Subject: Camera hexacopter for our catalogue

Hello,

We sell teaching and field equipment to technical colleges, university labs and small survey offices. We want to add a hexacopter that carries a camera for aerial survey, and we expect to sell 300 a year.

It must lift cameras of up to 1 kg, 120 mm wide and 80 mm high. Their 1/4-20 tripod socket lies 10 to 20 mm left of the middle, seen from behind, with at most 19 mm of body behind it. The centre of mass is roughly over the socket, 40 mm above the base. The picture must stay level while the aircraft banks up to 25 degrees, and the camera must tilt from 10 degrees up to straight down. Looking straight down in level flight through a 60 degree lens, it must not see the landing gear. Rotor vibration must not blur the pictures.

With propellers fitted it must fit a 900 mm circle and stand no more than 300 mm high. Ready to fly, without a camera, it should weigh at most 2.4 kg. Our customers charge four-cell lithium polymer packs, 14.8 V, and one pack should give 15 minutes of hover without a camera. It must fly set waypoints and report its position from 1 km away.

It will be flown on dry days from grass. It has to survive a 3 g landing with the camera fitted and level. The pilot must see from the ground which way it points. Teachers want the electronics covered but visible. Students will break propellers and landing gear, so these must be replaceable with hand tools and no soldering.

Regards

# The design

**What it has to lift**

I set a budget of 1.9 kg without the camera. The parts add up to about 2.1 kg: battery 0.44, motors and propellers 0.46, camera mount 0.44, motor mounts 0.23, arms and plates 0.25, the rest 0.3. I therefore calculate with 2.1 kg, which is 3.1 kg or 30 N with the largest camera. The other governing cases are 3 g on landing, when the camera presses on its tray with 30 N, and full thrust at the end of an arm.

**Six discs in a 900 mm circle**

The motor takes 10 A at 14.8 V and gives 8 N with a 254 mm propeller. Six give 48 N, or 1.6 times the loaded weight. On a 270 mm radius the discs pass each other with 16 mm to spare and measure 794 mm over the tips.

Propellers of 305 mm would be more efficient. With the same gap they need a 321 mm radius, and 2 × 321 + 305 = 947 mm breaks the limit. Propellers of 203 mm at the same tip speed give about 8 × (203/254)² = 5.1 N each. That is 31 N in all, with nothing left for control.

At 760 rpm per volt the motor makes about 0.0126 N m per ampere, so 10 A gives 0.13 N m, allowed for a minute. Torque follows thrust, so hover at 3.4 N a rotor takes 0.13 × 3.4/8 = 0.055 N m, and 0.08 with the largest camera, against a steady rating of 0.11 N m.

**Arms between two plates**

Each arm is a 10 mm square aluminium tube with a 1 mm wall. It is weakest at the outer root hole, 5 mm across and 46 mm from the centre. There 8 N × 224 mm over a section modulus of 58 mm³ gives 31 MPa. Even tripled at the hole's edge, that is 93 MPa against a yield of about 170 for 6063-T6, and its swing of ±47 stays under the fatigue strength of about 70.

One centre plate would be simpler, but it would have to take each arm's root moment, 8 N × 224 mm = 1.8 N m, in its own bending. Two 1.5 mm laminate plates grip the arms above and below. Brass bushes beside the arms stop the rim screws from crushing the gap. The front arm is anodised red and carries lights, so the pilot can read the heading.

**Keeping rotor shake from the camera**

Each motor plate is clamped to its arm through two rubber pads, and 16 mm sleeves fix the squeeze. The camera and battery hang on a carrier that floats between eight silicone cones, 26 N/mm in all.

The battery could sit on the hub. With a light camera of 0.2 kg the floating mass would then be 0.64 kg, bounce at 32 Hz and pass about 1/((80/32)² − 1) = 19 per cent of the rotors' 80 Hz shake. With the battery on the carrier, 1.08 kg bounces at 25 Hz and passes about 11 per cent. With a 1 kg camera it bounces at 19 Hz.

**Roll: bearings carry, the servo turns**

Bolting the camera frame to a servo horn saves parts. But 30 N at least 53 mm ahead of the horn puts 1.6 N m of bending on the servo's output. Instead an 8 mm pin runs in two flanged bearings in a column 30 mm deep, and the servo only turns the pin's flange. The camera's 30 N acts 57 mm ahead of the front bearing and bends the pin to about 34 MPa there.

The roll axis lies 18 mm above the tilt axis, near the camera's centre of mass. With the socket at the far end of the required range, the camera asks 9.8 N × 23.5 mm = 0.23 N m. The tilt servo, off to one side, adds about 0.05. The roll servo is rated 0.33 N m and stalls at 1.

**Tilt: a servo on the corner of the frame**

A servo in line with the tilt axis would reach 130 mm out and sweep a radius of 133 mm about the roll axis. The skid stands 127 mm from that axis. So the servo lies on the frame's rear corner and drives the tray through 12 mm cranks and two 51 mm pushrods. The cranks stand square to the rods at mid travel.

The worst torque comes looking straight down: 9.8 N × 24 mm = 0.235 N m, against 0.33. Each rod then carries about 16 N. The tray is 3 mm laminate. Beside the tripod slot the landing load stresses it to about 20 MPa.

**Legs outside the picture**

Legs under four of the motors would put 23 N on each of those arms in a 3 g landing, nearly three times the thrust. Two arched hoops under the hub take that load into its rim instead and leave the middle free for the camera. They are glass-filled nylon, with a rib inside the arch to stop the legs from splaying, and two 225 mm skids join their feet.

**Boards under a clear cover**

The battery leads run to the middle of a round power board, which has a fuse for each of six controllers. The flight, navigation and GPS boards stand above it on rubber buffers, with the GPS antenna on top. A clear PETG dome covers them. Air enters at its arm notches and leaves by a 24 mm hole in the crown. The telemetry radio and its aerial sit on the rear hoop, away from the stack.

The three phase wires lie on top of each arm under tape, with a tie at the root to take their pull. Servo leads are tied under the carrier's side bars. The two battery plugs differ in size so that they cannot be crossed.

**Processes at 300 a year**

Hoops, skids and propellers are needed by the hundred and have curved or flanged shapes, so they are moulded. The propeller's trailing edge is kept at 0.8 mm so that the glass-filled melt fills it. Centre plates, carrier, tray and gussets are flat and are routed from laminate sheet without tooling. Tubes and bars are sawn and drilled in jigs, and brackets are laser-cut and bent. The dome is vacuum formed, so its skirt has 3 degrees of draft. The nose bracket and servo cradle are printed in nylon. Motors, servos, bearings, radios, battery and fasteners are bought.

**Building and mending it**

The arms go on the lower plate first, held by tapped bushes pressed into them, and the upper plate follows. Hoops, skids and motors come next, then the board stack from the bottom up. The camera mount is built on the bench and hung under the hub. Battery, propellers and dome go on last.

A propeller comes off with one lock nut. A hoop comes off with two hub screws, reached after removing the dome, and two skid screws. The rear hoop also needs its radio and aerial moved. A bent arm is a bigger job: the board stack must come off and at least three wires must be unsoldered.

**Check against the brief**

- Payload 1 kg: met, thrust 1.6 times weight, or 1.5 times with the larger pack that hover needs.
- Camera size: met. There is 121.3 mm between the screw heads inside the cheeks. The slot takes a socket 3 to 27 mm left of the middle. At full roll the top rear corner still passes 6 mm under the carrier, and the top rear edge 4 mm from the keel. Tilted up by the required 10 degrees, the largest camera clears the tilt servo by nearly 4 mm, but at the 15 degree stop by only 0.4 mm, so its upward tilt must be limited to 10.
- Level through 25 degrees of bank: the range is met, 30 each way in flight; how steadily the servos hold the picture level is to be tested. On the ground only 15 degrees is free, which the flight software must keep to.
- Tilt from 10 degrees up to straight down: met, 15 up to 90 down.
- Landing gear out of the picture: met. The skids lie about 60 degrees off the lens axis, and the lens needs 30.
- Blur: to be tested.
- Size: met, 794 mm across and 272 mm high.
- Mass: met at about 2.1 kg, though over my own budget. The larger pack makes it about 2.29 kg, which must be weighed against the 2.4 kg allowed.
- 15 minutes of hover: missed on paper, and still to be tested. 250 W for a quarter of an hour is 62.5 Wh of the pack's 66.6, which leaves almost no reserve. Landing with the usual fifth left, it hovers for 0.8 × 66.6/250 = 0.21 hours, or 13 minutes, and about 7 with a 1 kg camera. The pack must grow to 6000 mAh, in length and not in height, as the battery leads pass 2 mm above it: at about 0.59 kg it raises hover to 277 W, and four fifths of its 88.8 Wh last 15.4 minutes. That is too close for an estimate, so the hover power must be measured before the pack is chosen, and the shelf and cones have to be worked out again.
- Waypoints and 1 km reporting: to be tested. Boards and radio are fitted, but the flight software is not part of this design and must be supplied before release.
- 3 g landing: to be tested. I estimate that the gear sinks 6 mm on a smooth floor and 15 mm with no friction, and the cones give about 3 mm more. The levelled tray has 22 mm below it, so 4 mm is left at worst on hard ground. How far the skids sink into grass must be measured, and the hoops' stress worked out, before the gear is settled.
- Heading: red arm and lights fitted; visibility to be tested.
- Electronics covered and visible: met for the board stack, the telemetry radio and the servo regulator. The last two sit outside the dome in clear shrink sleeves, as the usual opaque ones would hide their boards. The receiver is hidden between the centre plates; a question to the buyer is whether it may stay out of sight.
- Propellers and landing gear replaceable with hand tools: met.
- Supply: the pack is a four-cell 14.8 V one with a balance lead, as customers charge. It has no protection board, and the fuses on the power board do nothing for a short circuit in the leads before it. Each pack, spares too, therefore has a 70 A main fuse in its red lead, bonded to the end of the pack. It carries the 63 A peak, and is bought to open within a second at 350 A, which warms the 4 mm² leads by about 40 degrees. The black plug, rated 60 A, falls short of that peak and must give way to a larger one that still cannot be crossed. A short circuit in a controller or the servo regulator blows its own fuse on the power board. A stall does not, as motors are held to 10 A behind 12 A fuses and the servo supply takes 2.2 A behind 3 A, so the software has yet to be given a cut-off for it. Against deep discharge, the flight board measures the pack's voltage and sounds a buzzer.

I have yet to put the larger pack and the larger black plug into the model that follows. It cannot be released without them.

design.py (build123d, millimetres) builds the pieces and their assembly, and ends with product, the parts list, where each made piece names the folder of its shop programs. Its other words: bodies: what moves as one, the first standing still; joins: how the copies of a body hold; joints: a tree, each at 0 in the pose drawn; loops: pins that close a linkage; cables: drawn only; order: each copy with the way it comes from, and how far; show: about six seconds of the product at work; in_place: wound, tied or threaded where it sits; carries: the load of its use; yearly: how many are made in a year; spec: the ratings, loads, sizes and flows of such a product; drives: what moves each axis; tools: tool points with their payload; balances: it walks, flies, swims or balances. Part 1 of 3:

FILE: design.py
"""Survey hexacopter with damped motor mounts and a two-axis servo camera mount. The red arm points forward, along -y."""
from math import atan2, cos, degrees, hypot, radians, sin, sqrt, tan

from build123d import *


# ---- Frame
ARM_Z, MOTOR_R = 200, 270
ARM, ARM_WALL, ARM_START = 10, 1, 12
ARM_ANGLES = (270, 210, 150, 90, 30, 330)  # rotors 1 to 6; the odd ones turn anticlockwise
BLADE_ANGLES = (136, 116, 61, 175, 13, 174)
PLATE_D, PLATE_T = 148, 1.5
ROOT_SCREWS = (18, 46)  # along the arm
EDGE_R, EDGE_SPREAD = 68, 7  # the two screws beside each arm
WINDOW_R, WINDOW_D = 50, 18
VENT_R, VENT_SPREAD, VENT = 51, 11, (14, 4)
DUCT_R, DUCT, DUCT_ANGLES = 33, (13, 7), (60, 240, 300)  # cable ways that pass a 10 mm plug
M2_HOLE, M25_HOLE, M3_HOLE = 2.2, 2.7, 3.2
M25_SINK, M3_SINK = 5.6, 6.7  # ISO 10642
BUSH_D, BUSH_L = 4, ARM - 0.1  # the plates grip the arms first, then the bushes take the screws' force
ROOT_BORE, ROOT_GRIP, ROOT_LEAD = 5, 0.04, 0.3  # for the tapped bushes that are pressed into the arms
GROMMET_D, GROMMET_BORE, GROMMET_LIP = 23, 14, 2
HUB_TOP, HUB_LOW = ARM_Z + ARM / 2 + PLATE_T, ARM_Z - ARM / 2 - PLATE_T

# ---- Motor mount
MOUNT_D, MOUNT_FLATS, MOUNT_T, CLAMP_T, MOUNT_SCREWS = 42, 34, 2, 2.5, (26, 23)
MOUNT_CORNER, MOUNT_SLOT, MOUNT_SLOT_R = 2, (7, 4), 10.5
PAD_H, PAD_SQUEEZE = 8, 0.4
PAD_POCKET = (6.4, 2.4)  # room for the motor screws' heads
PAD_CORE, CLAMP_BORE = (17, 7, 5), 16  # for lightness
PEG_X, PEG_D = 13, 5  # keeps the mount from creeping along the arm
SLEEVE_D, SLEEVE_WALL = 4, 0.6  # limits the squeeze
ARM_LENGTH = MOTOR_R + MOUNT_D / 2 - ARM_START
MOTOR_Z = PAD_H + MOUNT_T

# ---- Motor, adapter and propeller
MOTOR_D, MOTOR_H, MOTOR_SHAFT = 28.8, 29, 3.17
MOTOR_HOLES = [(r * cos(radians(a)), r * sin(radians(a))) for r, a in ((8, 45), (9.5, 135), (8, 225), (9.5, 315))]  # M3 on the 16 x 19 cross
SLOTS, POLES, STATOR_D, STATOR_H, STATOR_Z, AIR_GAP = 12, 14, 22.4, 12, 8, 0.4
TUBE_D, TUBE_TOP, RING_BORE, RING_Z, BELL_Z = 11.4, 22, 26.6, 5, 21.5
R2_D, R2_W, R2_Z = 9.525, 3.97, 1  # R2 ball bearings
LEAD_END = 213
ADAPTER_D, ADAPTER_H, ADAPTER_SCREW_R, ADAPTER_SINK = 17.5, 5, 5.8, (4.1, 2.2)
STUD_D, STUD_L, STUD_THREAD, PILOT_D, PILOT_DEPTH = 4, 16.5, 10.5, 3.2, 2.2
WASHER_D, WASHER_H, WASHER_BORE, WASHER_TOP, WASHER_RIM = 13, 2, 4.2, 9, 1
PROP_D, PROP_HUB_D, PROP_HUB_H, PROP_BORE = 254, 12.5, 6.5, 4.1
TRAILING_EDGE = 0.8  # the thinnest that the glass-filled melt fills
# radius, leading edge (y, z), trailing edge (y, z), thickness; the pitch is 114 from 50 outward
BLADE = [(3, 4.4, 4.4, -4.4, 2.2, 3.4), (12, 7, 5.2, -4.2, 1.2, 3.2), (22, 11, 5.7, -4.8, -1, 2.8), (35, 14, 5.9, -7.5, -3.1, 2.4),
         (50, 16.3, 5.9, -10, -3.6, 2.1), (65, 17.2, 5.8, -11.5, -2.2, 1.9), (80, 17, 5.7, -12, -0.9, 1.7), (94, 15.8, 5.6, -11, 0.4, 1.6),
         (107, 13.5, 5.5, -9, 1.7, 1.5), (118, 10.3, 5.4, -6.5, 2.8, 1.4), (PROP_D / 2, 4.5, 4.9, -2.5, 3.9, 1.3)]

# ---- Tapes and lights
TAPE_W, TAPE_T, BLACK_TAPES, YELLOW_TAPE, YELLOW_ARMS = 12, 0.3, (163, 201), 91, (0, 1, 4, 5)
WIRE_D, ROOT_TIE = 2, 55.5
STRIP_START, STRIP_END, STRIP_W, STRIP_T, STRIP_TIE = 78, 245, 8, 0.4, 233
LAMPS = (82, 102, 116, 130, 144, 172, 186, 214, 228, 242)
STRIP_RESISTORS = (109, 151, 192, 221)

# ---- Dome
DOME_Z, DOME_D, DOME_H, DOME_T, DOME_DRAFT = 196, 153, 76, 0.9, 3
SKIRT_H, CROWN_D, SHOULDER_R, CROWN_R, DOME_VENT = 18, 48, 24, 10, 24
NOTCH_W, NOTCH_H = 25, 14
DOME_SCREWS, DOME_SCREW_Z, DOME_HOLE = (310, 70, 190), 5, 3.6
BLOCK_START, BLOCK_W, BLOCK_SCREW_R, BLOCK_THREAD = 60, 8, 64, 8.6
SKIRT_R = DOME_D / 2 - DOME_SCREW_Z * tan(radians(DOME_DRAFT))

# ---- Boards
PCB, HEADER_H, PIN_PITCH = 1.6, 2.5, 2.54
POWER_D, POWER_LIFT, POWER_SCREW_R, POWER_ANGLES = 92, 6, 21, (60, 120, 240, 300)
ESC, ESC_R, ESC_PINS, ESC_HEADER_X = (21, 42), 48.5, 10, -8.3
ADDRESS_PINS, ADDRESS_AT, TONGUE_W = 4, (8.3, -4.5), 14  # this header props the controller's outer edge and tells it its motor's number
PHASE_PADS, PHASE_HOLE = [(x, 18.5) for x in (-3, 2, 7)], 1.6
FEED_SPREAD, FEED_HOLE, FEED_D = 5, 3.8, 3.6  # the battery leads, at the power board's middle
FEED_BEND, FEED_DROP = (-5, 10), 4.2  # they swing wide in the grommet's bore and turn under its lip
BOARD, STACK_PITCH, STACK_TURN = 50, 38, 45
BUFFER_D, BUFFER_H, FLIGHT_GAP, NAV_GAP, TOP_POST, STACK_STUD = 8, 8, 10, 12, 8, 8
COMPASS, COMPASS_AT, COMPASS_HEADER_X = (26, 16), (-9, 0), -10.5
PATCH, PATCH_H, PATCH_FEED = 20, 4, 1.7
SHIELD_T, SHIELD_TOP, SHIELD_BEND, SHIELD_R, SHIELD_WINDOW = 0.5, 51, 42, 1, 28
SHIELD_FLAP = [(0, 24), (2, 24), (11, 27.5), (15, 25.5)]  # down the flap, half width
POWER_Z = HUB_TOP + POWER_LIFT
ESC_Z = POWER_Z + PCB + HEADER_H
FLIGHT_Z = POWER_Z + PCB + BUFFER_H
NAV_Z = FLIGHT_Z + PCB + FLIGHT_GAP
GPS_Z = NAV_Z + PCB + NAV_GAP
RECEIVER, RECEIVER_R, RECEIVER_ANGLE = (22, 32, 6), 57, 240

# ---- Battery
BATTERY, BATTERY_AT = (138, 44, 33), (-10, -8)  # its place balances the camera mount's servos
SHELF_T, SHELF_W, SHELF_LIP, SHELF_STOP = 0.8, 46.4, 10, (24, 16)
SHELF_SCREW_X, SHELF_WINDOW = 40, (64, 28)
STRAP_X, STRAP_W, STRAP_T, STRAP_SLOT = 49, 10, 1, (13, 3)
CUSHION, CUSHION_FREE = (12, 42, 3.5), 5
RED_SLEEVE_D, BLACK_SLEEVE_D, BULLET_L = 7.2, 5.6, 30  # over 5.5 and 4 mm bullets, which cannot be swapped
BATTERY_STOP, BATTERY_END = BATTERY_AT[0] - BATTERY[0] / 2, BATTERY_AT[0] + BATTERY[0] / 2
FUSE, FUSE_Y, FUSE_LEAD = (12, 41, 10), 1, 14  # lies across the pack's end, clear of the black plug

# ---- Landing gear
HOOP_T, HOOP_TAPER, HOOP_TOP_W, HOOP_FOOT_W, HOOP_RAKE = 4.5, 0.4, 16, 7.5, 18
HOOP_FLAT, HOOP_R1, HOOP_TURN, HOOP_R2, HOOP_LEG = 10, 70, 55, 242, 17
HOOP_SEAT, FOOT_SEAT, FOOT_Z = (21, 13, 4.8), (4.8, 6, 7), 11
RIB_W, RIB_H, RIB_FULL, RIB_END, HOOP_BOSS = 5, 3, 65, 69, (6, 7, 7.8)  # a low rib inside the arch keeps the legs from splaying
HOOP_X = HOOP_FLAT + HOOP_R1 * sin(radians(HOOP_TURN)) + HOOP_R2 * (1 - sin(radians(HOOP_TURN)))
HOOP_DROP = HUB_LOW - FOOT_Z
SKID_L, SKID_H, SKID_WEB, SKID_W, SKID_SOLE, EAR_D = 225, 7, 3, 7.5, 3, 9
RADIO, RADIO_AT, RADIO_TIES = (36, 22, 7), 59, 11  # placed by the hoop's slope
AERIAL_AT, AERIAL_D, AERIAL_L, AERIAL_KINK, AERIAL_THREAD = 71, 7, 73, 11, 7

# ---- Carrier
POSTS, SPACER_D, SPACER_L, POST_L, POST_WASHER, CATCH_WASHER = (96, 84), 6, 10, 25, 0.5, 0.8
ISOLATOR_D, ISOLATOR_FOOT, ISOLATOR_FREE, ISOLATOR_FITTED = 7, 9, 10.7, 9.6  # the carrier floats between the rubbers
FLOAT_HOLE, NECK_BORE, NECK_L = 7, 5.4, 1.2
CARRIER, CARRIER_T, CARRIER_R, CARRIER_WINDOW = (118, 108), 3, 12, (70, 62)
NOSE_W, NOSE_Y, NOSE_SCREW = 26, -78, (4.5, -65)
LUG_SPAN, LUG_T, LUG_H, LUG_FRONT, LUG_REAR, LUG_BOLT = 15, 2.5, 17, -70, -50, (-63, -11)
REGULATOR, REGULATOR_Y, TIE_X, TIE_Y = (64, 12, 6), -52, 21, -42
REGULATOR_SOCKET = (3, 10, 4)
TIE_W, TIE_T = 2.5, 1
LEAD_TIE_Y, LEAD_ROOM = 21, 4.2  # the servo leads, under the side bars
POST_Z = HUB_LOW - SPACER_L - POST_L
FEED_ANGLE, FEED_R = degrees(atan2(POSTS[1], POSTS[0])), hypot(*POSTS) / 2
CARRIER_TOP = POST_Z - POST_WASHER - ISOLATOR_FITTED
CARRIER_Z = CARRIER_TOP - CARRIER_T
CATCH_Z, POST_SLEEVE_L = CARRIER_Z - ISOLATOR_FITTED, 2 * ISOLATOR_FITTED + CARRIER_T

# ---- Camera mount; the roll frame is measured from the middle of the tilt axis
# It takes a camera to 1 kg, 120 wide and 80 high, whose back lies at most 19 behind its tripod socket; the tray is levelled for landing.
ROLL_POSE, ROLL_LIMIT, TILT_POSE, TILT_UP, TILT_DOWN = 6, 30, 50, 15, 90
TILT_Z = 47
ROLL_RISE = 18  # near the camera's centre of mass
BAR, BAR_WALL, BAR_X, BAR_FRONT, BEAM_Y = 12, 1, 80, -16, 54
BEAM_HOLE, BEAM_HOLE_PITCH, BEAM_HOLES = 8, 13, 11
BAR_BOLTS, BEAM_BOLTS = (-11, 7.5, 20), (32.5, 58.5, BAR_X)
GUSSET_T, GUSSET_IN, GUSSET_OUT, GUSSET_END = 1.5, 70, 86.5, 22
MF84_BORE, MF84_D, MF84_W, MF84_FLANGE, MF84_LIP, MF84_RING = 4, 8, 3, 9.2, 0.6, 5.2
SEAT_D, JOURNAL_D = MF84_D - 0.01, MF84_BORE - 0.01  # pressed into the tubes, a push fit on the pins
CLIP_GROOVE, CLIP_D, CLIP_T, CLIP_PLAY = 3.2, 7, 0.6, 0.05  # DIN 6799
PIN_FLOAT, PIN_HUB, PIN_THREAD = 0.3, (10, 7.5), 5.1  # the tilt shaft locates the tray, and the tilt pin floats each way
TRAY_L, TRAY_FRONT, TRAY_REAR, TRAY_DROP, TRAY_T = 126, -12, 26, 16, 3
TRAY_SLOT, TRAY_SLOT_AT = (30, 6.5), (15, 7)  # for the 1/4-20 tripod screw
TRAY_HOLES = [(-23, -6), (9, -2), (-4, 19)]
CHEEK_R, CHEEK_T, CHEEK_HOLE, CHEEK_HOLE_AT = 12, 2, 7, (6, -10)
CLEAT_W, CLEAT, CLEAT_TOP_SCREWS, CLEAT_SIDE_SCREWS = 10, 6, (-7, 21), (-1, 15)
FLANGE_D, FLANGE_T, FLANGE_SCREW_R = 14, 3, 4.7
CRANK, LEVER_T, LEVER_HUB, LEVER_TIP, LEVER_TAIL, SHAFT_FLAT = 12, 6, 13, 6, 18, 0.5
COLLAR_D, COLLAR_BORE, COLLAR_GRIP, SET_SCREW = 9, 4.02, 0.1, 5
LINK_W, LINK_L, LINK_THREAD = 4.6, 14, 7
SERVO_L, SERVO_W, SERVO_EARS, SERVO_EAR_T, SERVO_HOLES = 40.4, 20, 54.5, 2.5, (49.5, 10)  # standard servo
SERVO_UP, SERVO_DOWN, SERVO_AXIS, HORN_TOP, HORN_T, HORN_INNER = 10, 26.7, 10.1, 16.6, 3, 7
SERVO_MID = SERVO_AXIS - SERVO_L / 2
TILT_SERVO = (73.5, 46, 22)
CRADLE_POST, CRADLE_SINK, PLUG_Y = 8, 2.3, -1
YOKE_W, YOKE_H, YOKE_SCREW, YOKE_THREAD, YOKE_ACCESS, YOKE_GAP = 20, 20, 6.5, 8, 6.5, 3
MF148_BORE, MF148_D, MF148_W, MF148_FLANGE, MF148_LIP, MF148_RING = 8, 14, 4, 15.6, 0.8, 10
ROLL_SEAT_D, ROLL_JOURNAL_D, YOKE_BORE, ROLL_SPACER_BORE = MF148_D - 0.01, MF148_BORE - 0.01, MF148_BORE + 0.02, 8.2
COLUMN, COLUMN_WALL, COLUMN_FOOT, COLUMN_HOLE, COLUMN_HOLES = (20, 30), 1.5, 20, 13, (16, 33, 50)
KEEL_T, KEEL_FRONT, KEEL_DEPTHS, KEEL_KNEE, KEEL_BOLT_X, KEEL_BOLT_Y = 1, -44, (10, 20), 30, 4.5, (-38, 46)
RIVET_D, RIVET_HOLE, RIVET_PITCH, RIVET_DROP = 3.2, 3.3, 17, 12
COUPLING_D, COUPLING_T, COUPLING_PILOT, ROLL_FLAT, ROLL_FLAT_L, ROLL_THREAD = 19, 3, (5.5, 1.8), 0.8, 10, 10.5
SERVO_POST, SERVO_STUD = 20, 6
ROLL_PROUD = 1  # the roll pin stands out of the yoke, so that the end screw cannot load the bearings
ROLL_Z = TILT_Z + ROLL_RISE
CHEEK_X = TRAY_L / 2 + CHEEK_T
SHOULDER = BAR_X - BAR / 2 - MF84_LIP - CHEEK_X
LINK_X = TILT_SERVO[0] + HORN_TOP
SHAFT_L, STUB_L = LINK_X + LINK_W + LEVER_T - CHEEK_X, BAR_X + BAR / 2 + 3 - CHEEK_X
OUTBOARD = BAR_X + BAR / 2 + MF84_LIP - CHEEK_X  # the outer bearing's face, along the shaft
COLLAR_NECK = SHAFT_L - LEVER_T - OUTBOARD
ROD_L, ROD_SLOPE = hypot(*TILT_SERVO[1:]), degrees(atan2(TILT_SERVO[2], TILT_SERVO[1]))
CRANK_POSE = ROD_SLOPE + TILT_POSE - (TILT_DOWN - TILT_UP) / 2  # the cranks stand square to the rods at mid travel
COLUMN_Y = BEAM_Y + BAR / 2 + YOKE_GAP + COLUMN[1] / 2
COLUMN_BACK, COLUMN_TOP, KEEL_W = COLUMN_Y + COLUMN[1] / 2, CARRIER_Z - ROLL_Z - 2 * KEEL_T - 0.5, COLUMN[0] + 2 * KEEL_T
ROLL_SERVO_Y = COLUMN_BACK + SERVO_POST + SERVO_EAR_T
ROLL_SHOULDER = ROLL_SERVO_Y - HORN_TOP - COLUMN_BACK - MF148_LIP
ROLL_PIN_L = ROLL_SERVO_Y - HORN_TOP - BEAM_Y + BAR / 2 + ROLL_PROUD

ON = (Align.CENTER, Align.CENTER, Align.MIN)
UNDER = (Align.CENTER, Align.CENTER, Align.MAX)
BOTH = (1, -1)


def grid(x, y):
    return [(i * x / 2, j * y / 2) for i in BOTH for j in BOTH]


def polar(radius, angle):
    return radius * cos(radians(angle)), radius * sin(radians(angle))


def outline(plane, *points):
    """A closed polygon as a sketch on that plane."""
    with BuildSketch(plane) as sketch:
        with BuildLine():
            Polyline(*points, close=True)
        make_face()
    return sketch.sketch


def turned(*points):
    """A body of revolution about z through (radius, z) points."""
    with BuildPart() as body:
        revolve(outline(Plane.XZ, *points), Axis.Z)
    return body.part


def tube(outside, bore, length):
    with BuildPart() as body:
        Cylinder(outside / 2, length, align=ON)
        Hole(bore / 2)
    return body.part


def channel(plane, width, depth, thick):
    """The section of a sheet with both edges bent up, at an inner radius of its thickness."""
    with BuildSketch(plane) as section:
        with Locations((0, depth)):
            RectangleRounded(width, 2 * depth, 2 * thick)
            RectangleRounded(width - 2 * thick, 2 * (depth - thick), thick, mode=Mode.SUBTRACT)
            Rectangle(width, depth, align=(Align.CENTER, Align.MIN), mode=Mode.SUBTRACT)
    return section.sketch


# ---------------------------------------------------------------- frame
def make_arm():
    with BuildPart() as arm:
        with BuildSketch(Plane.YZ):
            Rectangle(ARM, ARM)
            Rectangle(ARM - 2 * ARM_WALL, ARM - 2 * ARM_WALL, mode=Mode.SUBTRACT)
        extrude(amount=ARM_LENGTH)
        with Locations(*[(r - ARM_START, 0) for r in ROOT_SCREWS]):
            Hole(ROOT_BORE / 2)
        with Locations((MOTOR_R + PEG_X - ARM_START, 0)):
            Hole(PEG_D / 2)
    return arm.part


def make_hub_bush():
    return tube(BUSH_D, M3_HOLE, BUSH_L)


def make_root_bush():
    """Tapped M3, so that each arm is fast on the lower plate before the upper one goes on"""
    rim = (ROOT_BORE + ROOT_GRIP) / 2
    return turned((1.5, 0), (rim, 0), (rim, BUSH_L - ROOT_LEAD), (rim - ROOT_LEAD, BUSH_L), (1.5, BUSH_L))


def make_grommet():
    bore, neck, rim, top = GROMMET_BORE / 2, WINDOW_D / 2, GROMMET_D / 2, PLATE_T + GROMMET_LIP
    return turned((bore, -GROMMET_LIP), (rim - 1, -GROMMET_LIP), (rim, 0), (neck, 0), (neck, PLATE_T), (rim, PLATE_T), (rim - 1, top), (bore, top))


def make_centre_plate():
    with BuildPart() as plate:
        with BuildSketch():
            Circle(PLATE_D / 2)
            Circle(WINDOW_D / 2, mode=Mode.SUBTRACT)
            with PolarLocations(0, 6, 30):
                with Locations(*[(r, 0) for r in ROOT_SCREWS]):
                    Circle(M3_HOLE / 2, mode=Mode.SUBTRACT)
                with Locations(*[(EDGE_R, s * EDGE_SPREAD) for s in BOTH]):
                    Circle(M25_HOLE / 2, mode=Mode.SUBTRACT)
                with Locations(*[(VENT_R, s * VENT_SPREAD) for s in BOTH]):
                    SlotOverall(*VENT, mode=Mode.SUBTRACT)
            with Locations(*[polar(WINDOW_R, a) for a in POWER_ANGLES]):
                Circle(WINDOW_D / 2, mode=Mode.SUBTRACT)
            with Locations(*[Rot(0, 0, a) * Pos(DUCT_R, 0) for a in DUCT_ANGLES]):
                SlotOverall(*DUCT, rotation=90, mode=Mode.SUBTRACT)
            with Locations(*[polar(POWER_SCREW_R, a) for a in POWER_ANGLES], *grid(*POSTS)):
                Circle(M3_HOLE / 2, mode=Mode.SUBTRACT)
            with Locations(*[polar(BLOCK_SCREW_R, a) for a in DOME_SCREWS]):
                Circle(M25_HOLE / 2, mode=Mode.SUBTRACT)
        extrude(amount=PLATE_T)
    return plate.part


def mount_outline(hole):
    with BuildSketch() as sketch:
        Circle(MOUNT_D / 2)
        Rectangle(MOUNT_D + 1, MOUNT_FLATS, mode=Mode.INTERSECT)
        fillet([v for v in sketch.vertices() if abs(v.Y) > 1], MOUNT_CORNER)
        with Locations(*grid(*MOUNT_SCREWS)):
            Circle(hole / 2, mode=Mode.SUBTRACT)
    return sketch.sketch


def make_motor_plate():
    with BuildPart() as plate:
        extrude(mount_outline(M25_HOLE + 0.1), MOUNT_T)
        Hole(4)  # under the shaft's clip
        with Locations(*MOTOR_HOLES):
            Hole(M3_HOLE / 2 + 0.05)
        with BuildSketch():
            with PolarLocations(MOUNT_SLOT_R, 4):
                RectangleRounded(*MOUNT_SLOT, 0.5)
        extrude(amount=MOUNT_T, mode=Mode.SUBTRACT)
    return plate.part


def make_clamp_plate():
    with BuildPart() as plate:
        extrude(mount_outline(2.5), CLAMP_T)  # tapped M2.5
        Hole(CLAMP_BORE / 2)
    return plate.part


def make_damper_pad():
    """Half of the rubber block, at its free height; z = 0 is the arm's middle."""
    top = PAD_H + PAD_SQUEEZE
    with BuildPart() as pad:
        extrude(mount_outline(SLEEVE_D), top)
        Box(MOUNT_D + 2, ARM, ARM, mode=Mode.SUBTRACT)
        with BuildSketch():
            with Locations(*[(0, s * (ARM + MOUNT_FLATS) / 4) for s in BOTH]):
                RectangleRounded(*PAD_CORE[:2], 2)
        extrude(amount=PAD_CORE[2], mode=Mode.SUBTRACT)
        with Locations((PEG_X, 0, ARM / 2)):
            Cylinder(PEG_D / 2, 1.5, align=UNDER)
        with Locations(*[(x, y, top) for x, y in MOTOR_HOLES]):
            Cylinder(PAD_POCKET[0] / 2, PAD_POCKET[1], align=UNDER, mode=Mode.SUBTRACT)
    return pad.part


def make_mount_sleeve():
    return tube(SLEEVE_D, SLEEVE_D - 2 * SLEEVE_WALL, 2 * PAD_H)


# ---------------------------------------------------------------- motor, bought as a unit
def make_motor_base():
    seat, rim = R2_D / 2, MOTOR_D / 2 - 0.2
    with BuildPart() as base:
        revolve(outline(Plane.XZ, (seat, 0), (12, 0), (rim, 3), (rim, RING_Z - 0.5), (13, RING_Z - 0.5), (13, 4), (TUBE_D / 2, 4), (TUBE_D / 2, TUBE_TOP),
                        (seat, TUBE_TOP), (seat, TUBE_TOP - R2_W), (4, TUBE_TOP - R2_W), (4, R2_Z + R2_W), (seat, R2_Z + R2_W)), Axis.Z)
        with BuildSketch():
            with Locations(*MOTOR_HOLES):
                Circle(1.5)
            with PolarLocations(11.2, 3, -90, 270):  # the cooling air leaves through the cone, clear of the plate
                SlotOverall(7, 4.6, rotation=90)
        extrude(amount=4, mode=Mode.SUBTRACT)
    return base.part


def make_motor_stator():
    with BuildPart() as stator:
        with BuildSketch(Plane.XY.offset(STATOR_Z)):
            Circle(STATOR_D / 2)
            Circle(STATOR_D / 2 - 0.8, mode=Mode.SUBTRACT)
            with PolarLocations(STATOR_D / 2, SLOTS, 180 / SLOTS):
                Rectangle(3, 1.4, mode=Mode.SUBTRACT)
            with PolarLocations(8.5, SLOTS):
                Rectangle(4.4, 1.6)
            Circle(TUBE_D / 2 + 1.1)
            Circle(TUBE_D / 2, mode=Mode.SUBTRACT)
        extrude(amount=STATOR_H)
    return stator.part


def make_motor_winding():
    with BuildPart() as winding:
        with Locations((0, 0, STATOR_Z + STATOR_H / 2)):
            with PolarLocations(8.55, SLOTS):
                Box(3.2, 3.5, STATOR_H + 4.4)
                Box(4, 1.6, STATOR_H, mode=Mode.SUBTRACT)
        with BuildSketch(Plane.XY.offset(STATOR_Z - 2.6)):  # the links between the coils
            Circle(7.6)
            Circle(6.4, mode=Mode.SUBTRACT)
        extrude(amount=1)
    return winding.part


def make_motor_bearing():
    return tube(R2_D, MOTOR_SHAFT + 0.04, R2_W)


def make_motor_lead():
    """The sleeve over the three phase wires, from the base down to the top of the arm."""
    end, low, start = LEAD_END - MOTOR_R, ARM / 2 - MOTOR_Z, -MOTOR_D / 2 + 0.2
    with BuildPart() as lead:
        with BuildLine(Plane.XZ):
            FilletPolyline((start, 2.6), (-23, 2.6), (-42, low + 1.7), (end, low + 1.7), radius=16)
        with BuildSketch(Plane.YZ.offset(start)):
            with Locations((0, 2.6)):
                SlotOverall(7.4, 3.2)
        sweep()
    return lead.part


def make_motor_flux_ring():
    with BuildPart() as ring:
        with Locations((0, 0, RING_Z)):
            Cylinder(MOTOR_D / 2, BELL_Z - RING_Z, align=ON)
        chamfer(ring.edges().filter_by(GeomType.CIRCLE), 0.25)
        Hole(RING_BORE / 2)
    return ring.part


def make_motor_magnets():
    with BuildPart() as magnets:
        with BuildSketch(Plane.XY.offset(STATOR_Z)):
            Circle(RING_BORE / 2)
            Circle(STATOR_D / 2 + AIR_GAP, mode=Mode.SUBTRACT)
            with PolarLocations(RING_BORE / 2 - 1.25, POLES):  # the bond line joins them
                Rectangle(2, 1.2, mode=Mode.SUBTRACT)
        extrude(amount=STATOR_H)
    return magnets.part


def make_motor_bell():
    bore, rim, boss = MOTOR_SHAFT / 2, MOTOR_D / 2, ADAPTER_D / 2
    with BuildPart() as bell:
        revolve(outline(Plane.XZ, (bore, TUBE_TOP + 0.05), (2.6, TUBE_TOP + 0.05), (3.6, 24.5), (10, 24.5), (13, 22.6), (13, BELL_Z), (rim, BELL_Z),
                        (rim, 23.5), (boss, 27.5), (boss, MOTOR_H), (bore, MOTOR_H)), Axis.Z)
        with BuildSketch(Plane.XY.offset(22.8)):
            with PolarLocations(11.1, 4, 45):  # cooling holes
                Ellipse(1.9, 3.2)
        extrude(amount=6, mode=Mode.SUBTRACT)
        with PolarLocations(ADAPTER_SCREW_R, 3):
            Hole(1)
    return bell.part


def make_motor_shaft():
    """With the retaining clip under the lower bearing."""
    r, top = MOTOR_SHAFT / 2, MOTOR_H + 1.8
    return turned((0, -0.5), (r, -0.5), (r, 0.35), (3, 0.35), (3, R2_Z - 0.05), (r, R2_Z - 0.05), (r, top - 0.3), (r - 0.3, top), (0, top))


# ---------------------------------------------------------------- propeller
def make_prop_adapter():
    rim, stud, top = ADAPTER_D / 2, STUD_D / 2, ADAPTER_H + STUD_L
    with BuildPart() as adapter:
        revolve(outline(Plane.XZ, (0, PILOT_DEPTH + 0.95), (PILOT_D / 2, PILOT_DEPTH), (PILOT_D / 2, 0), (rim, 0), (rim, ADAPTER_H - 0.4), (rim - 0.4, ADAPTER_H),
                        (stud, ADAPTER_H), (stud, top - 0.5), (stud - 0.5, top), (0, top)), Axis.Z)  # the bore pilots on the 3.17 shaft
        with Locations((0, 0, ADAPTER_H)):
            with PolarLocations(ADAPTER_SCREW_R, 3):
                CounterBoreHole(M2_HOLE / 2, ADAPTER_SINK[0] / 2, ADAPTER_SINK[1])
    return adapter.part


def make_prop_washer():
    return turned((WASHER_BORE / 2, 0), (WASHER_D / 2, 0), (WASHER_D / 2, WASHER_RIM), (WASHER_TOP / 2, WASHER_H), (WASHER_BORE / 2, WASHER_H))


def blade_line(row, hand, side):
    """Points from the leading to the trailing edge: the back (side 1), the camber line (0) or the face (-1)."""
    x, nose_y, nose_z, tail_y, tail_z, thick = row
    points = []
    for t in (0, 0.02, 0.1, 0.3, 0.55, 0.8, 1):
        camber = 0.12 * (nose_y - tail_y) * t * (1 - t)
        half = TRAILING_EDGE / 2 * t + 0.9 * thick * t ** 0.3 * (1 - t)
        points.append((x, hand * (nose_y + (tail_y - nose_y) * t), nose_z + (tail_z - nose_z) * t + camber + side * half))
    return points


def propeller(hand):
    """10 x 4.5 inch; hand 1 turns anticlockwise seen from above, -1 is its mirror image."""
    sections = []
    for row in BLADE:
        back, face = blade_line(row, hand, 1), blade_line(row, hand, -1)
        with BuildLine() as aerofoil:
            Spline(*back[::-1], *face[1:])
            Line(face[-1], back[-1])
        sections.append(Face(aerofoil.wire()))
    with BuildPart() as prop:
        blade = loft(sections)
        add(blade.rotate(Axis.Z, 180))
        revolve(outline(Plane.YZ, (0, 0), (PROP_HUB_D / 2 - 0.1, 0), (PROP_HUB_D / 2, PROP_HUB_H / 2), (PROP_HUB_D / 2 - 0.1, PROP_HUB_H), (0, PROP_HUB_H)), Axis.Z)
        Hole(PROP_BORE / 2)
    return prop.part


def make_propeller_ccw():
    return propeller(1)


def make_propeller_cw():
    return propeller(-1)


# ---------------------------------------------------------------- dome
def make_dome():
    shoulder = DOME_D / 2 - SKIRT_H * tan(radians(DOME_DRAFT))
    with BuildPart() as dome:
        revolve(dome_section(0), Axis.Z)
        revolve(dome_section(DOME_T), Axis.Z, mode=Mode.SUBTRACT)
        Hole(DOME_VENT / 2)
        with PolarLocations(shoulder, 6, 30):
            Box(12, NOTCH_W, 2 * NOTCH_H, mode=Mode.SUBTRACT)
        with Locations(*[skirt_place(a) for a in DOME_SCREWS]):
            Cylinder(DOME_HOLE / 2, 6, mode=Mode.SUBTRACT)
    return dome.part


def dome_section(inset, below=0):
    """Half the dome's section, inset from its outer face and carried on below the rim."""
    draft = radians(DOME_DRAFT)
    shoulder = DOME_D / 2 - SKIRT_H * tan(draft)
    cone = atan2(shoulder - CROWN_D / 2, DOME_H - SKIRT_H)
    mitre = inset / cos((cone - draft) / 2)
    with BuildSketch(Plane.XZ) as section:
        Polygon((0, -below), (DOME_D / 2 - inset / cos(draft) + below * tan(draft), -below),
                (shoulder - mitre * cos((cone + draft) / 2), SKIRT_H - mitre * sin((cone + draft) / 2)),
                (CROWN_D / 2 - inset * tan(radians(45) - cone / 2), DOME_H - inset), (0, DOME_H - inset), align=None)
        fillet(section.vertices().sort_by(Axis.X)[-2], SHOULDER_R - inset)
        fillet(section.vertices().group_by(Axis.Y)[-1].sort_by(Axis.X)[-1], CROWN_R - inset)
    return section.sketch


def skirt_place(angle):
    """On the skirt's outer face at a screw, z pointing outward."""
    return Rot(0, 0, angle) * Pos(SKIRT_R, 0, DOME_SCREW_Z) * Rot(0, 90 - DOME_DRAFT, 0)


BLOCK_L = SKIRT_R + (DOME_Z + DOME_SCREW_Z - ARM_Z) * tan(radians(DOME_DRAFT)) - DOME_T - 0.1 - BLOCK_START
BLOCK_SCREW = Pos(-BLOCK_START, 0, DOME_Z - ARM_Z) * skirt_place(0)


def make_dome_block():
    lean = ARM / 2 * tan(radians(DOME_DRAFT))
    with BuildPart() as block:
        extrude(outline(Plane.XZ, (0, -ARM / 2), (BLOCK_L + lean, -ARM / 2), (BLOCK_L - lean, ARM / 2), (0, ARM / 2)), BLOCK_W / 2, both=True)
        with Locations((BLOCK_SCREW_R - BLOCK_START, 0)):
            Hole(1.25)
        with Locations(BLOCK_SCREW):
            Hole(1.5, BLOCK_THREAD)
            Hole(1.25, BLOCK_THREAD + 1)
    return block.part


# ---------------------------------------------------------------- boards and what stands on them
def make_power_board():
    with BuildPart() as board:
        with BuildSketch() as plan:
            Circle(POWER_D / 2)
            with PolarLocations(ESC_R, 6):
                with Locations((0, ADDRESS_AT[1])):
                    Rectangle(ESC[0], TONGUE_W)
            fillet(plan.vertices(), 1.5)
            with Locations(*[Rot(0, 0, a) * Pos(DUCT_R, 0) for a in DUCT_ANGLES]):
                SlotOverall(*DUCT, rotation=90, mode=Mode.SUBTRACT)
        extrude(amount=PCB)
        with Locations(*[polar(POWER_SCREW_R, a) for a in POWER_ANGLES]):
            Hole(M3_HOLE / 2)
        with PolarLocations(STACK_PITCH / sqrt(2), 4):
            Hole(M3_HOLE / 2)
        with Locations(*[Rot(0, 0, FEED_ANGLE) * Pos(0, s * FEED_SPREAD) for s in BOTH]):
            Hole(FEED_HOLE / 2)
    return board.part


def make_motor_controller():
    with BuildPart() as board:
        with BuildSketch():
            RectangleRounded(*ESC, 1)
            with Locations(*PHASE_PADS):
                Circle(PHASE_HOLE / 2, mode=Mode.SUBTRACT)
        extrude(amount=PCB)
    return board.part


def stack_board():
    with BuildPart() as board:
        with BuildSketch():
            RectangleRounded(BOARD, BOARD, 4)
            with Locations(*grid(STACK_PITCH, STACK_PITCH)):
                Circle(M3_HOLE / 2, mode=Mode.SUBTRACT)
        extrude(amount=PCB)
    return board.part


def make_flight_board():
    return stack_board()


def make_navigation_board():
    return stack_board()


def make_gps_board():
    return stack_board()


def make_compass_board():
    with BuildPart() as board:
        with BuildSketch():
            RectangleRounded(*COMPASS, 1)
        extrude(amount=PCB)
    return board.part


def make_gps_shield():
    """A ground plane with four skirts; z = 0 lies on the GPS board."""
    root = SHIELD_FLAP[0][1]
    bend = Axis((SHIELD_TOP / 2, 0, -SHIELD_R), (0, 1, 0))
    slope = Pos(SHIELD_TOP / 2, 0, -SHIELD_R) * Rot(0, SHIELD_BEND, 0) * Pos(0, 0, SHIELD_R)
    with BuildPart() as skirt:
        revolve(outline(Plane.YZ.offset(SHIELD_TOP / 2), (-root, 0), (root, 0), (root, SHIELD_T), (-root, SHIELD_T)), bend, SHIELD_BEND)
        extrude(outline(Plane(slope), *[(x, -y) for x, y in SHIELD_FLAP], *SHIELD_FLAP[::-1]), SHIELD_T, dir=Plane(slope).z_dir)
    with BuildPart() as shield:
        with BuildSketch():
            Rectangle(SHIELD_TOP, SHIELD_TOP)
            with Locations(*grid(SHIELD_TOP, SHIELD_TOP)):  # corner reliefs
                Circle(SHIELD_TOP / 2 - root, mode=Mode.SUBTRACT)
            RectangleRounded(SHIELD_WINDOW, SHIELD_WINDOW, 3, mode=Mode.SUBTRACT)
            with Locations(*grid(STACK_PITCH, STACK_PITCH)):
                Circle(M3_HOLE / 2 + 0.1, mode=Mode.SUBTRACT)
        extrude(amount=SHIELD_T)
        with PolarLocations(0, 4):
            add(skirt.part)
    return shield.part


def make_patch_antenna():
    with BuildPart() as patch:
        with BuildSketch():
            RectangleRounded(PATCH, PATCH, 2)
        extrude(amount=PATCH_H - 0.2)
        Box(PATCH - 4, PATCH - 4, PATCH_H, align=ON)
        with Locations((0, PATCH_FEED, PATCH_H)):
            Cylinder(0.9, 0.5, align=ON)
    return patch.part


def pin_header(pins):
    """The bar between two boards; the pins inside the boards are left off"""
    with BuildPart() as header:
        with BuildSketch():
            Rectangle(PIN_PITCH, pins * PIN_PITCH)
            with GridLocations(PIN_PITCH, PIN_PITCH, 2, pins - 1):
                Rectangle(0.5, 0.5, rotation=45, mode=Mode.SUBTRACT)
        extrude(amount=HEADER_H)
    return header.part


def make_stack_buffer():
    with BuildPart() as buffer:
        Cylinder(BUFFER_D / 2, BUFFER_H, align=ON)
        Cylinder(1.5, BUFFER_H + STACK_STUD, align=ON)
        Cylinder(1.5, 4, align=ON, mode=Mode.SUBTRACT)
    return buffer.part


def case(size, radius):
    """A bought unit in its case or shrink sleeve, standing on z = 0."""
    with BuildPart() as unit:
        Box(*size, align=ON)
        fillet(unit.edges().filter_by(Axis.X), radius)
    return unit.part


def make_radio():
    """A radio module on its adapter board, with a foam back that beds on the hoop."""
    length, width, height = RADIO
    with BuildPart() as radio:
        Box(length, width, 3, align=ON)
        with Locations((2, 0, 0)):
            Box(length - 8, width - 2, height, align=ON)
        with Locations((-length / 2 + 2, 0, 3)):
            Box(5, 11, 3, align=ON)  # socket
        with Locations((0, 5, height)):
            with GridLocations(5.5, 0, 3, 1):
                Box(4, 7, 2, align=ON)
        with Locations((2, -5, height)):
            Box(11, 7, 1, align=ON)
        with Locations((length / 2, 7, 3)):
            Box(5, 6, 5, align=ON)  # plug
    return radio.part


def make_aerial():
    with BuildPart() as aerial:
        Cylinder(4.5, 10, align=ON)
        with Locations(Pos(0, 0, 8) * Rot(0, -AERIAL_KINK, 0)):
            Cylinder(AERIAL_D / 2, AERIAL_L, align=ON)
        fillet(aerial.edges().filter_by(GeomType.CIRCLE).sort_by(Axis.Z)[-1], AERIAL_D / 2 - 0.5)
        Cylinder(1.5, AERIAL_THREAD, align=ON, mode=Mode.SUBTRACT)
    return aerial.part


def make_light_strip():
    """Lies on the side of the arm, at y = 0."""
    with BuildPart() as strip:
        Box(STRIP_END - STRIP_START, STRIP_T, STRIP_W, align=(Align.MIN, Align.MIN, Align.CENTER))
        with Locations(*[(r - STRIP_START, STRIP_T + 0.3, 2) for r in STRIP_RESISTORS]):
            Box(3.2, 0.6, 1.6)
    return strip.part


def make_lamp():
    with BuildPart() as lamp:
        Box(4, 3.5, 1.8, align=ON)
        with Locations((0, 0, 1.8)):
            Hole(1.2, 0.4)
    return lamp.part


def band(points, thick, width):
    """A closed band along x round the polygon (y, z)."""
    with BuildPart() as ring:
        with BuildSketch(Plane.YZ):
            inside = Polygon(*points, align=None)
            offset(amount=thick)
            add(inside, mode=Mode.SUBTRACT)
        extrude(amount=width / 2, both=True)
    return ring.part


def make_tape():
    a, top = ARM / 2, ARM / 2 + WIRE_D + 0.1
    return band([(-a, -a), (a + STRIP_T, -a), (a + STRIP_T, a), (3, top), (-3, top), (-a, a)], TAPE_T, TAPE_W)


def cable_tie(width, height):
    with BuildPart() as tie:
        add(band([(0, 0), (width, 0), (width, height), (0, height)], TIE_T, TIE_W))
        with Locations((0, -2, 1.5)):
            Box(4.7, 3.6, 5)
    return tie.part


def make_root_tie():
    """Through the vents of both centre plates, and over the phase wires."""
    side, plate = VENT_SPREAD - VENT[1] / 2 + 0.2, ARM / 2 + PLATE_T
    top = plate + WIRE_D + 0.2
    with BuildPart() as tie:
        add(band([(-side, -plate), (side, -plate), (side, plate), (3, top), (-3, top), (-side, plate)], TIE_T, TIE_W))
        with Locations((0, -side, plate)):
            Box(4.7, 5, 3.6, align=ON)
    return tie.part


def make_radio_tie():
    """Round the radio, the hoop and its rib."""
    inside = -HOOP_T - 0.3
    side = [(RIB_W / 2, inside - RIB_H), (HOOP_TOP_W / 2, inside), (RADIO[1] / 2, 0), (RADIO[1] / 2, RADIO[2])]
    with BuildPart() as tie:
        add(band([*side, *[(-y, z) for y, z in side[::-1]]], TIE_T, TIE_W))
        with Locations((0, RADIO[1] / 2 + 2, RADIO[2] - 1.5)):
            Box(4.7, 3.6, 5)
    return tie.part


def make_battery_shelf():
    """The pack slides in between the lips, up to the stop"""
    start, corner = BATTERY_STOP + 4, BATTERY_STOP - SHELF_T
    with BuildPart() as shelf:
        extrude(channel(Plane.XZ, -2 * corner, SHELF_STOP[1], SHELF_T), SHELF_STOP[0] / 2, both=True)
        split(bisect_by=Plane.YZ.offset(start), keep=Keep.BOTTOM)
        extrude(channel(Plane.YZ.offset(start), SHELF_W, SHELF_LIP, SHELF_T), BATTERY_END - start)
        fillet([edge for edge in shelf.edges() if edge.length < 1.1 * SHELF_T and edge.center().Z > SHELF_LIP - 0.1], 3)
        with BuildSketch():
            RectangleRounded(*SHELF_WINDOW, 5)
            with GridLocations(2 * SHELF_SCREW_X, 0, 2, 1):
                Circle(M3_HOLE / 2 + 0.1)
        extrude(amount=SHELF_T, mode=Mode.SUBTRACT)
    return shelf.part


def make_battery_strap():
    """Under the carrier's side bar, up through its slots and round the pack; it stays on the carrier."""
    lip, top = CARRIER_T + SHELF_LIP, CARRIER_T + SHELF_T + CUSHION[2] + BATTERY[2]
    side = [(SHELF_W / 2, 0), (SHELF_W / 2, lip), (BATTERY[1] / 2, lip + 5), (BATTERY[1] / 2, top)]
    return band([*side, *[(-y, z) for y, z in side[::-1]]], STRAP_T, STRAP_W)


def make_battery_cushion():
    with BuildPart() as cushion:
        with BuildSketch():
            RectangleRounded(*CUSHION[:2], 2)
        extrude(amount=CUSHION_FREE)  # the straps press the pack into it
    return cushion.part


def bullet_plug(sleeve):
    r = sleeve / 2
    return turned((0, 0), (r - 0.6, 0), (r, 4), (r, 17), (r - 0.4, 18), (r - 0.4, BULLET_L), (0, BULLET_L))


def make_shutter_plug():
    """An angled camera plug, parked on its back."""
    with BuildPart() as plug:
        Cylinder(5.5, 15, align=ON)
        fillet(plug.edges().sort_by(Axis.Z)[-1], 2)
        with BuildSketch(Plane(origin=(0, 0, 10), x_dir=(0, 1, 0), z_dir=(-1, 0, 1.3))):
            RectangleRounded(12, 8, 3)
        extrude(amount=20)
    return plug.part


# ---------------------------------------------------------------- landing gear
def hoop_plane(side):
    """The hoop's raked middle plane (side 0), or the plane of its rear (1) or front (-1) edge."""
    slope = HOOP_RAKE + side * (HOOP_TOP_W - HOOP_FOOT_W) / 2
    return Plane(origin=(0, side * HOOP_TOP_W / 2, 0), x_dir=(1, 0, 0), z_dir=(0, -HOOP_DROP, slope))


def hoop_point(angle, out=0):
    """Where the hoop has turned by angle from its crown, out from its centre line."""
    x, y, r = HOOP_FLAT, -HOOP_SEAT[2] / 2 - HOOP_R1, HOOP_R1
    if angle > HOOP_TURN:
        x, y, r = x - (HOOP_R2 - r) * sin(radians(HOOP_TURN)), y - (HOOP_R2 - r) * cos(radians(HOOP_TURN)), HOOP_R2
    return Vector(x + (r + out) * sin(radians(angle)), y + (r + out) * cos(radians(angle)))


def hoop_section(side):
    half = HOOP_T / 2 - abs(side) * HOOP_TAPER
    with BuildSketch(hoop_plane(side)) as section:
        with BuildLine():
            for out in (half, -half):
                ThreePointArc(*[hoop_point(a, out) for a in (0, HOOP_TURN / 2, HOOP_TURN)])
                ThreePointArc(*[hoop_point(a, out) for a in (HOOP_TURN, 75, 90)])
                Line(hoop_point(90, out), hoop_point(90, out) - (0, HOOP_LEG))
            Line(*[hoop_point(90, out) - (0, HOOP_LEG) for out in (half, -half)])
            mirror(about=Plane.YZ)
            for out in (half, -half):
                Line(hoop_point(0, out), hoop_point(0, out) - (2 * HOOP_FLAT, 0))
        make_face()
    return section.sketch


def hoop_place(angle):
    """On the hoop's outer face, z pointing outward and x down the leg."""
    return hoop_plane(0).location * Pos(hoop_point(angle, HOOP_T / 2)) * Rot(-90, 0, 0) * Rot(0, angle, 0)


def hoop_rib():
    """Full height over the arch; it fades out down each leg."""
    face, edge, middle = -HOOP_T / 2, -HOOP_T / 2 - RIB_H, (HOOP_TURN + RIB_FULL) / 2
    with BuildSketch(hoop_plane(0)) as rib:
        with BuildLine():
            for out in (0, edge):
                ThreePointArc(*[hoop_point(a, out) for a in (0, HOOP_TURN / 2, HOOP_TURN)])
                ThreePointArc(*[hoop_point(a, out) for a in (HOOP_TURN, middle, RIB_FULL)])
            Polyline(hoop_point(RIB_FULL), hoop_point(RIB_END), hoop_point(RIB_END, face + HOOP_TAPER), hoop_point(RIB_FULL, edge))
            mirror(about=Plane.YZ)
            for out in (0, edge):
                Line(hoop_point(0, out), hoop_point(0, out) - (2 * HOOP_FLAT, 0))
        make_face()
    return rib.sketch


def hoop_moulding():
    with BuildPart() as hoop:
        loft([hoop_section(side) for side in (-1, 0, 1)], ruled=True)
        extrude(hoop_rib(), RIB_W / 2, dir=(0, 1, 0), both=True)
        with GridLocations(2 * EDGE_SPREAD, 0, 2, 1):
            Box(*HOOP_BOSS, align=UNDER)
        Box(*HOOP_SEAT, align=UNDER)
        with Locations(*[(s * HOOP_X, -HOOP_RAKE, -HOOP_DROP) for s in BOTH]):
            Box(*FOOT_SEAT)
        with GridLocations(2 * EDGE_SPREAD, 0, 2, 1):
            Hole(M25_HOLE / 2)
    return hoop.part


def make_hoop():
    with BuildPart() as hoop:
        add(hoop_moulding())
        with Locations(Pos(0, -HOOP_RAKE, -HOOP_DROP) * Rot(0, 90, 0)):
            Hole(M25_HOLE / 2)
        with Locations(hoop_place(AERIAL_AT)):  # both hoops have the aerial's hole
            Hole(M3_HOLE / 2, 2 * HOOP_T)
    return hoop.part

def make_skid():
    """An angle section along y with two ears; x = 0 lies against the hoops."""
    with BuildPart() as skid:
        with BuildSketch(Plane.YZ):
            with Locations((0, SKID_H / 2)):
                RectangleRounded(SKID_L, SKID_H, 2)
            for s in BOTH:
                with Locations((s * EDGE_R, FOOT_Z)):
                    Circle(EAR_D / 2)
                    Polygon((-8, SKID_H - FOOT_Z), (8, SKID_H - FOOT_Z), (3.5, 2.5), (-3.5, 2.5), align=None)
                    Circle(M25_HOLE / 2 + 0.1, mode=Mode.SUBTRACT)
        extrude(amount=SKID_WEB)
        with BuildSketch(Plane.YZ.offset(SKID_WEB)):
            with Locations((0, SKID_SOLE / 2)):
                RectangleRounded(SKID_L - 4, SKID_SOLE, 1)
        extrude(amount=SKID_W - SKID_WEB, taper=3)
    return skid.part


# ---------------------------------------------------------------- carrier
KEEL_BOLTS = [(s * KEEL_BOLT_X, y) for y in KEEL_BOLT_Y for s in BOTH]
SHELF_BOLTS = [(s * SHELF_SCREW_X, BATTERY_AT[1]) for s in BOTH]


def make_carrier():
    with BuildPart() as carrier:
        with BuildSketch() as plan:
            RectangleRounded(*CARRIER, CARRIER_R)
            with Locations((0, NOSE_Y / 2)):
                SlotOverall(-NOSE_Y, NOSE_W, rotation=90)
            fillet([v for v in plan.vertices() if abs(v.Y + CARRIER[1] / 2) < 0.01 and abs(v.X) < NOSE_W], 3)
            RectangleRounded(*CARRIER_WINDOW, 8, mode=Mode.SUBTRACT)
            with Locations(*grid(*POSTS)):
                Circle(FLOAT_HOLE / 2, mode=Mode.SUBTRACT)
            with Locations(*SHELF_BOLTS):
                Circle(M3_HOLE / 2, mode=Mode.SUBTRACT)
            with Locations((0, BATTERY_AT[1])):
                with GridLocations(2 * STRAP_X, SHELF_W + STRAP_SLOT[1], 2, 2):
                    SlotOverall(*STRAP_SLOT, mode=Mode.SUBTRACT)
            with Locations(*[(s * NOSE_SCREW[0], NOSE_SCREW[1]) for s in BOTH]):
                Circle(M25_HOLE / 2, mode=Mode.SUBTRACT)
            with Locations(*[(s * TIE_X, TIE_Y + 1.5) for s in BOTH]):
                SlotOverall(TIE_W + 3.5, 3, mode=Mode.SUBTRACT)
        extrude(amount=CARRIER_T)
        with Locations(*[(x, y, CARRIER_T) for x, y in KEEL_BOLTS]):
            CounterSinkHole(M3_HOLE / 2, M3_SINK / 2, counter_sink_angle=90)
    return carrier.part


def make_isolator():
    """Silicone of 30 Shore A, 3.3 N/mm. The neck sits in the carrier, and only the tip touches the sleeve, so it gives sideways too."""
    return turned((NECK_BORE / 2, -NECK_L), (FLOAT_HOLE / 2, -NECK_L), (FLOAT_HOLE / 2, 0), (ISOLATOR_FOOT / 2, 0),
                  (ISOLATOR_D / 2, ISOLATOR_FREE), (BUSH_D / 2, ISOLATOR_FREE))


def make_post_sleeve():
    """Sets the rubbers' squeeze, and lets the screw clamp through metal"""
    return tube(BUSH_D, M3_HOLE, POST_SLEEVE_L)


def make_nose_bracket():
    """The fork for a pilot's video camera; z = 0 lies under the carrier."""
    back, step = REGULATOR_Y - REGULATOR[1] / 2 - 0.5, -REGULATOR[2] - 0.5
    with BuildPart() as fork:
        with BuildSketch(Plane.YZ) as side:
            Polygon((LUG_FRONT, 0), (LUG_FRONT, -LUG_H), (LUG_REAR, -LUG_H), (LUG_REAR, step), (back, step), (back, 0), align=None)
            fillet(side.vertices().group_by(Axis.Y)[0], 2)
            with Locations(LUG_BOLT):
                Circle(M3_HOLE / 2 + 0.1, mode=Mode.SUBTRACT)
        extrude(amount=LUG_SPAN / 2 + LUG_T, both=True)
        with Locations((0, LUG_BOLT[0], step)):
            Box(LUG_SPAN, 40, LUG_H, align=UNDER, mode=Mode.SUBTRACT)
        with Locations(*[(s * NOSE_SCREW[0], NOSE_SCREW[1]) for s in BOTH]):
            Hole(0.85)
    return fork.part


def make_keel():
    """Carries the roll column's moment to both cross bars of the carrier; z = 0 lies against the carrier"""
    shallow, deep = KEEL_DEPTHS
    with BuildPart() as keel:
        extrude(channel(Plane.XZ.offset(-COLUMN_BACK), KEEL_W, deep, KEEL_T), COLUMN_BACK - KEEL_FRONT)
        with BuildSketch(Plane.YZ) as side:
            Polygon((KEEL_FRONT, 0), (COLUMN_BACK, 0), (COLUMN_BACK, deep), (COLUMN_BACK - COLUMN[1], deep), (KEEL_KNEE, shallow), (KEEL_FRONT, shallow), align=None)
            fillet([v for v in side.vertices() if v.Y > 0], 3)
            with Locations(*[(COLUMN_Y + s * RIVET_PITCH / 2, RIVET_DROP) for s in BOTH]):
                Circle(RIVET_HOLE / 2, mode=Mode.SUBTRACT)
        extrude(amount=KEEL_W, both=True, mode=Mode.INTERSECT)
        with Locations(*KEEL_BOLTS):
            Hole(M3_HOLE / 2 + 0.1)
    return keel.part


ROLL_SERVO_HOLES = [(y, -SERVO_MID - x) for x, y in grid(*SERVO_HOLES)]
COLUMN_RIVETS = [(s * RIVET_PITCH / 2, CARRIER_Z - RIVET_DROP - ROLL_Z) for s in BOTH]


def make_roll_column():
    """y is the roll axis; both MF148 seats are reamed in line"""
    with BuildPart() as column:
        with BuildSketch(Plane.XY.offset(-COLUMN_FOOT)):
            Rectangle(*COLUMN)
            Rectangle(COLUMN[0] - 2 * COLUMN_WALL, COLUMN[1] - 2 * COLUMN_WALL, mode=Mode.SUBTRACT)
        extrude(amount=COLUMN_FOOT + COLUMN_TOP)
        with Locations(Plane.XZ):
            Hole(ROLL_SEAT_D / 2)
        with Locations(*[Pos(x, COLUMN[1] / 2, z) * Rot(-90, 0, 0) for x, z in ROLL_SERVO_HOLES]):
            Hole(1.5, 2 * COLUMN_WALL)
        with Locations(*[Pos(0, y, z) * Rot(0, 90, 0) for y, z in COLUMN_RIVETS]):
            Hole(RIVET_HOLE / 2)
        with Locations(*[Pos(0, 0, z) * Rot(0, 90, 0) for z in COLUMN_HOLES]):
            Hole(COLUMN_HOLE / 2)
    return column.part


# ---------------------------------------------------------------- roll frame
PIN_PROFILE = [(ROLL_JOURNAL_D / 2 - 0.4, ROLL_PIN_L), (ROLL_JOURNAL_D / 2, ROLL_PIN_L - 0.4), (ROLL_JOURNAL_D / 2, ROLL_SHOULDER), (MF148_RING / 2 - 0.2, ROLL_SHOULDER),
               (MF148_RING / 2 - 0.2, COUPLING_T), (COUPLING_D / 2, COUPLING_T), (COUPLING_D / 2, 0)]


def make_roll_pin():
    """Runs in two MF148 bearings, which carry the camera; the servo's horn only turns its flange"""
    pilot, deep = COUPLING_PILOT[0] / 2, COUPLING_PILOT[1]
    with BuildPart() as pin:
        revolve(outline(Plane.XZ, (0, ROLL_PIN_L), *PIN_PROFILE, (pilot, 0), (pilot, deep), (0, deep + 1)), Axis.Z)
        with PolarLocations(HORN_INNER, 2):
            Hole(M2_HOLE / 2)
        with Locations((0, 0, ROLL_PIN_L)):
            Hole(2, ROLL_THREAD)
            Hole(1.65, ROLL_THREAD + 2)
        with Locations((0, MF148_BORE / 2 - ROLL_FLAT, ROLL_PIN_L)):
            Box(MF148_BORE, 2, ROLL_FLAT_L, align=(Align.CENTER, Align.MIN, Align.MAX), mode=Mode.SUBTRACT)  # for the yoke's set screw
    return pin.part


def make_roll_spacer():
    return tube(MF148_RING, ROLL_SPACER_BORE, YOKE_GAP - MF148_LIP)


def make_roll_yoke():
    """z is the roll axis, and y points away from the cross tube"""
    foot = BAR / 2 - ROLL_RISE
    with BuildPart() as yoke:
        with Locations((0, foot + YOKE_H / 2)):
            Box(YOKE_W, YOKE_H, BAR, align=ON)
        Hole(YOKE_BORE / 2)
        with Locations(Pos(0, foot + YOKE_H, BAR / 2) * Rot(-90, 0, 0)):
            Hole(2, foot + YOKE_H)
        with Locations(*[Pos(s * YOKE_SCREW, foot, BAR / 2) * Rot(90, 0, 0) for s in BOTH]):
            Hole(1.5, YOKE_THREAD)
            Hole(1.25, YOKE_THREAD + 1.5)
    return yoke.part


def make_cross_tube():
    with BuildPart() as beam:
        with BuildSketch(Plane.YZ):
            Rectangle(BAR, BAR)
            Rectangle(BAR - 2 * BAR_WALL, BAR - 2 * BAR_WALL, mode=Mode.SUBTRACT)
        extrude(amount=BAR_X + BAR / 2, both=True)
        with Locations(*[(s * x, 0) for s in BOTH for x in BEAM_BOLTS]):
            Hole(M25_HOLE / 2)
        with Locations(*[Pos(s * YOKE_SCREW, 0, -BAR / 2) * Rot(180, 0, 0) for s in BOTH]):
            CounterBoreHole(M3_HOLE / 2, YOKE_ACCESS / 2, BAR / 2)  # the heads bear on the upper wall
        with Locations(Plane.XZ):
            with GridLocations(BEAM_HOLE_PITCH, 0, BEAM_HOLES, 1):
                Hole(BEAM_HOLE / 2)
    return beam.part


def make_side_tube():
    with BuildPart() as bar:
        with BuildSketch(Plane.XZ.offset(-BAR_FRONT)):
            Rectangle(BAR, BAR)
            Rectangle(BAR - 2 * BAR_WALL, BAR - 2 * BAR_WALL, mode=Mode.SUBTRACT)
        extrude(amount=BAR_FRONT + BAR / 2 - BEAM_Y)
        with Locations(*[(0, y) for y in BAR_BOLTS]):
            Hole(M25_HOLE / 2)
        with Locations(Plane.YZ):
            Hole(SEAT_D / 2)  # MF84 seats
    return bar.part


GUSSET_BOLTS = [*[(BAR_X, y) for y in BAR_BOLTS], *[(x, BEAM_Y) for x in BEAM_BOLTS]]


def make_gusset():
    front, inner, rear = BAR_FRONT - 0.5, BEAM_Y - BAR / 2 - 1, BEAM_Y + BAR / 2 + 1
    with BuildPart() as gusset:
        with BuildSketch() as plan:
            Polygon((GUSSET_IN, front), (GUSSET_OUT, front), (GUSSET_OUT, rear), (GUSSET_END, rear), (GUSSET_END, inner), (GUSSET_IN, inner), align=None)
            corners = plan.vertices().sort_by_distance((GUSSET_IN, inner, 0))
            fillet(corners[1:], 2)
            fillet(plan.vertices().sort_by_distance((GUSSET_IN, inner, 0))[0], 8)
            with Locations(*GUSSET_BOLTS):
                Circle(M25_HOLE / 2, mode=Mode.SUBTRACT)
        extrude(amount=GUSSET_T)
    return gusset.part


def make_servo_cradle():
    """Carries the tilt servo on its side; z = 0 lies on the gusset."""
    x, y, z = TILT_SERVO[0] + SERVO_EAR_T, TILT_SERVO[1] - SERVO_MID, TILT_SERVO[2] - BAR / 2 - GUSSET_T
    floor, reach = z - SERVO_W / 2, SERVO_L / 2 + 0.3 + CRADLE_POST
    with BuildPart() as cradle:
        with BuildSketch() as plan:
            Polygon((GUSSET_IN, y - reach), (GUSSET_OUT, y - reach), (GUSSET_OUT, y + reach), (GUSSET_IN, y + reach),
                    (BEAM_BOLTS[1] - 6, BEAM_Y + 7), (BEAM_BOLTS[1] - 6, BEAM_Y - 7), (GUSSET_IN, BEAM_Y - 16), align=None)
            fillet(plan.vertices(), 2)
        extrude(amount=floor)
        with Locations(*[(x + CRADLE_POST / 2, y + s * (reach - CRADLE_POST / 2), floor) for s in BOTH]):
            Box(CRADLE_POST, CRADLE_POST, SERVO_W, align=ON)
        with Locations(*[(bolt, BEAM_Y, floor) for bolt in BEAM_BOLTS[1:]]):
            CounterBoreHole(M25_HOLE / 2 + 0.1, 2.9, CRADLE_SINK)
        with Locations(*[Pos(x, y + u, z + v) * Rot(0, -90, 0) for u, v in grid(*SERVO_HOLES)]):
            Hole(1.15, CRADLE_POST)
    return cradle.part
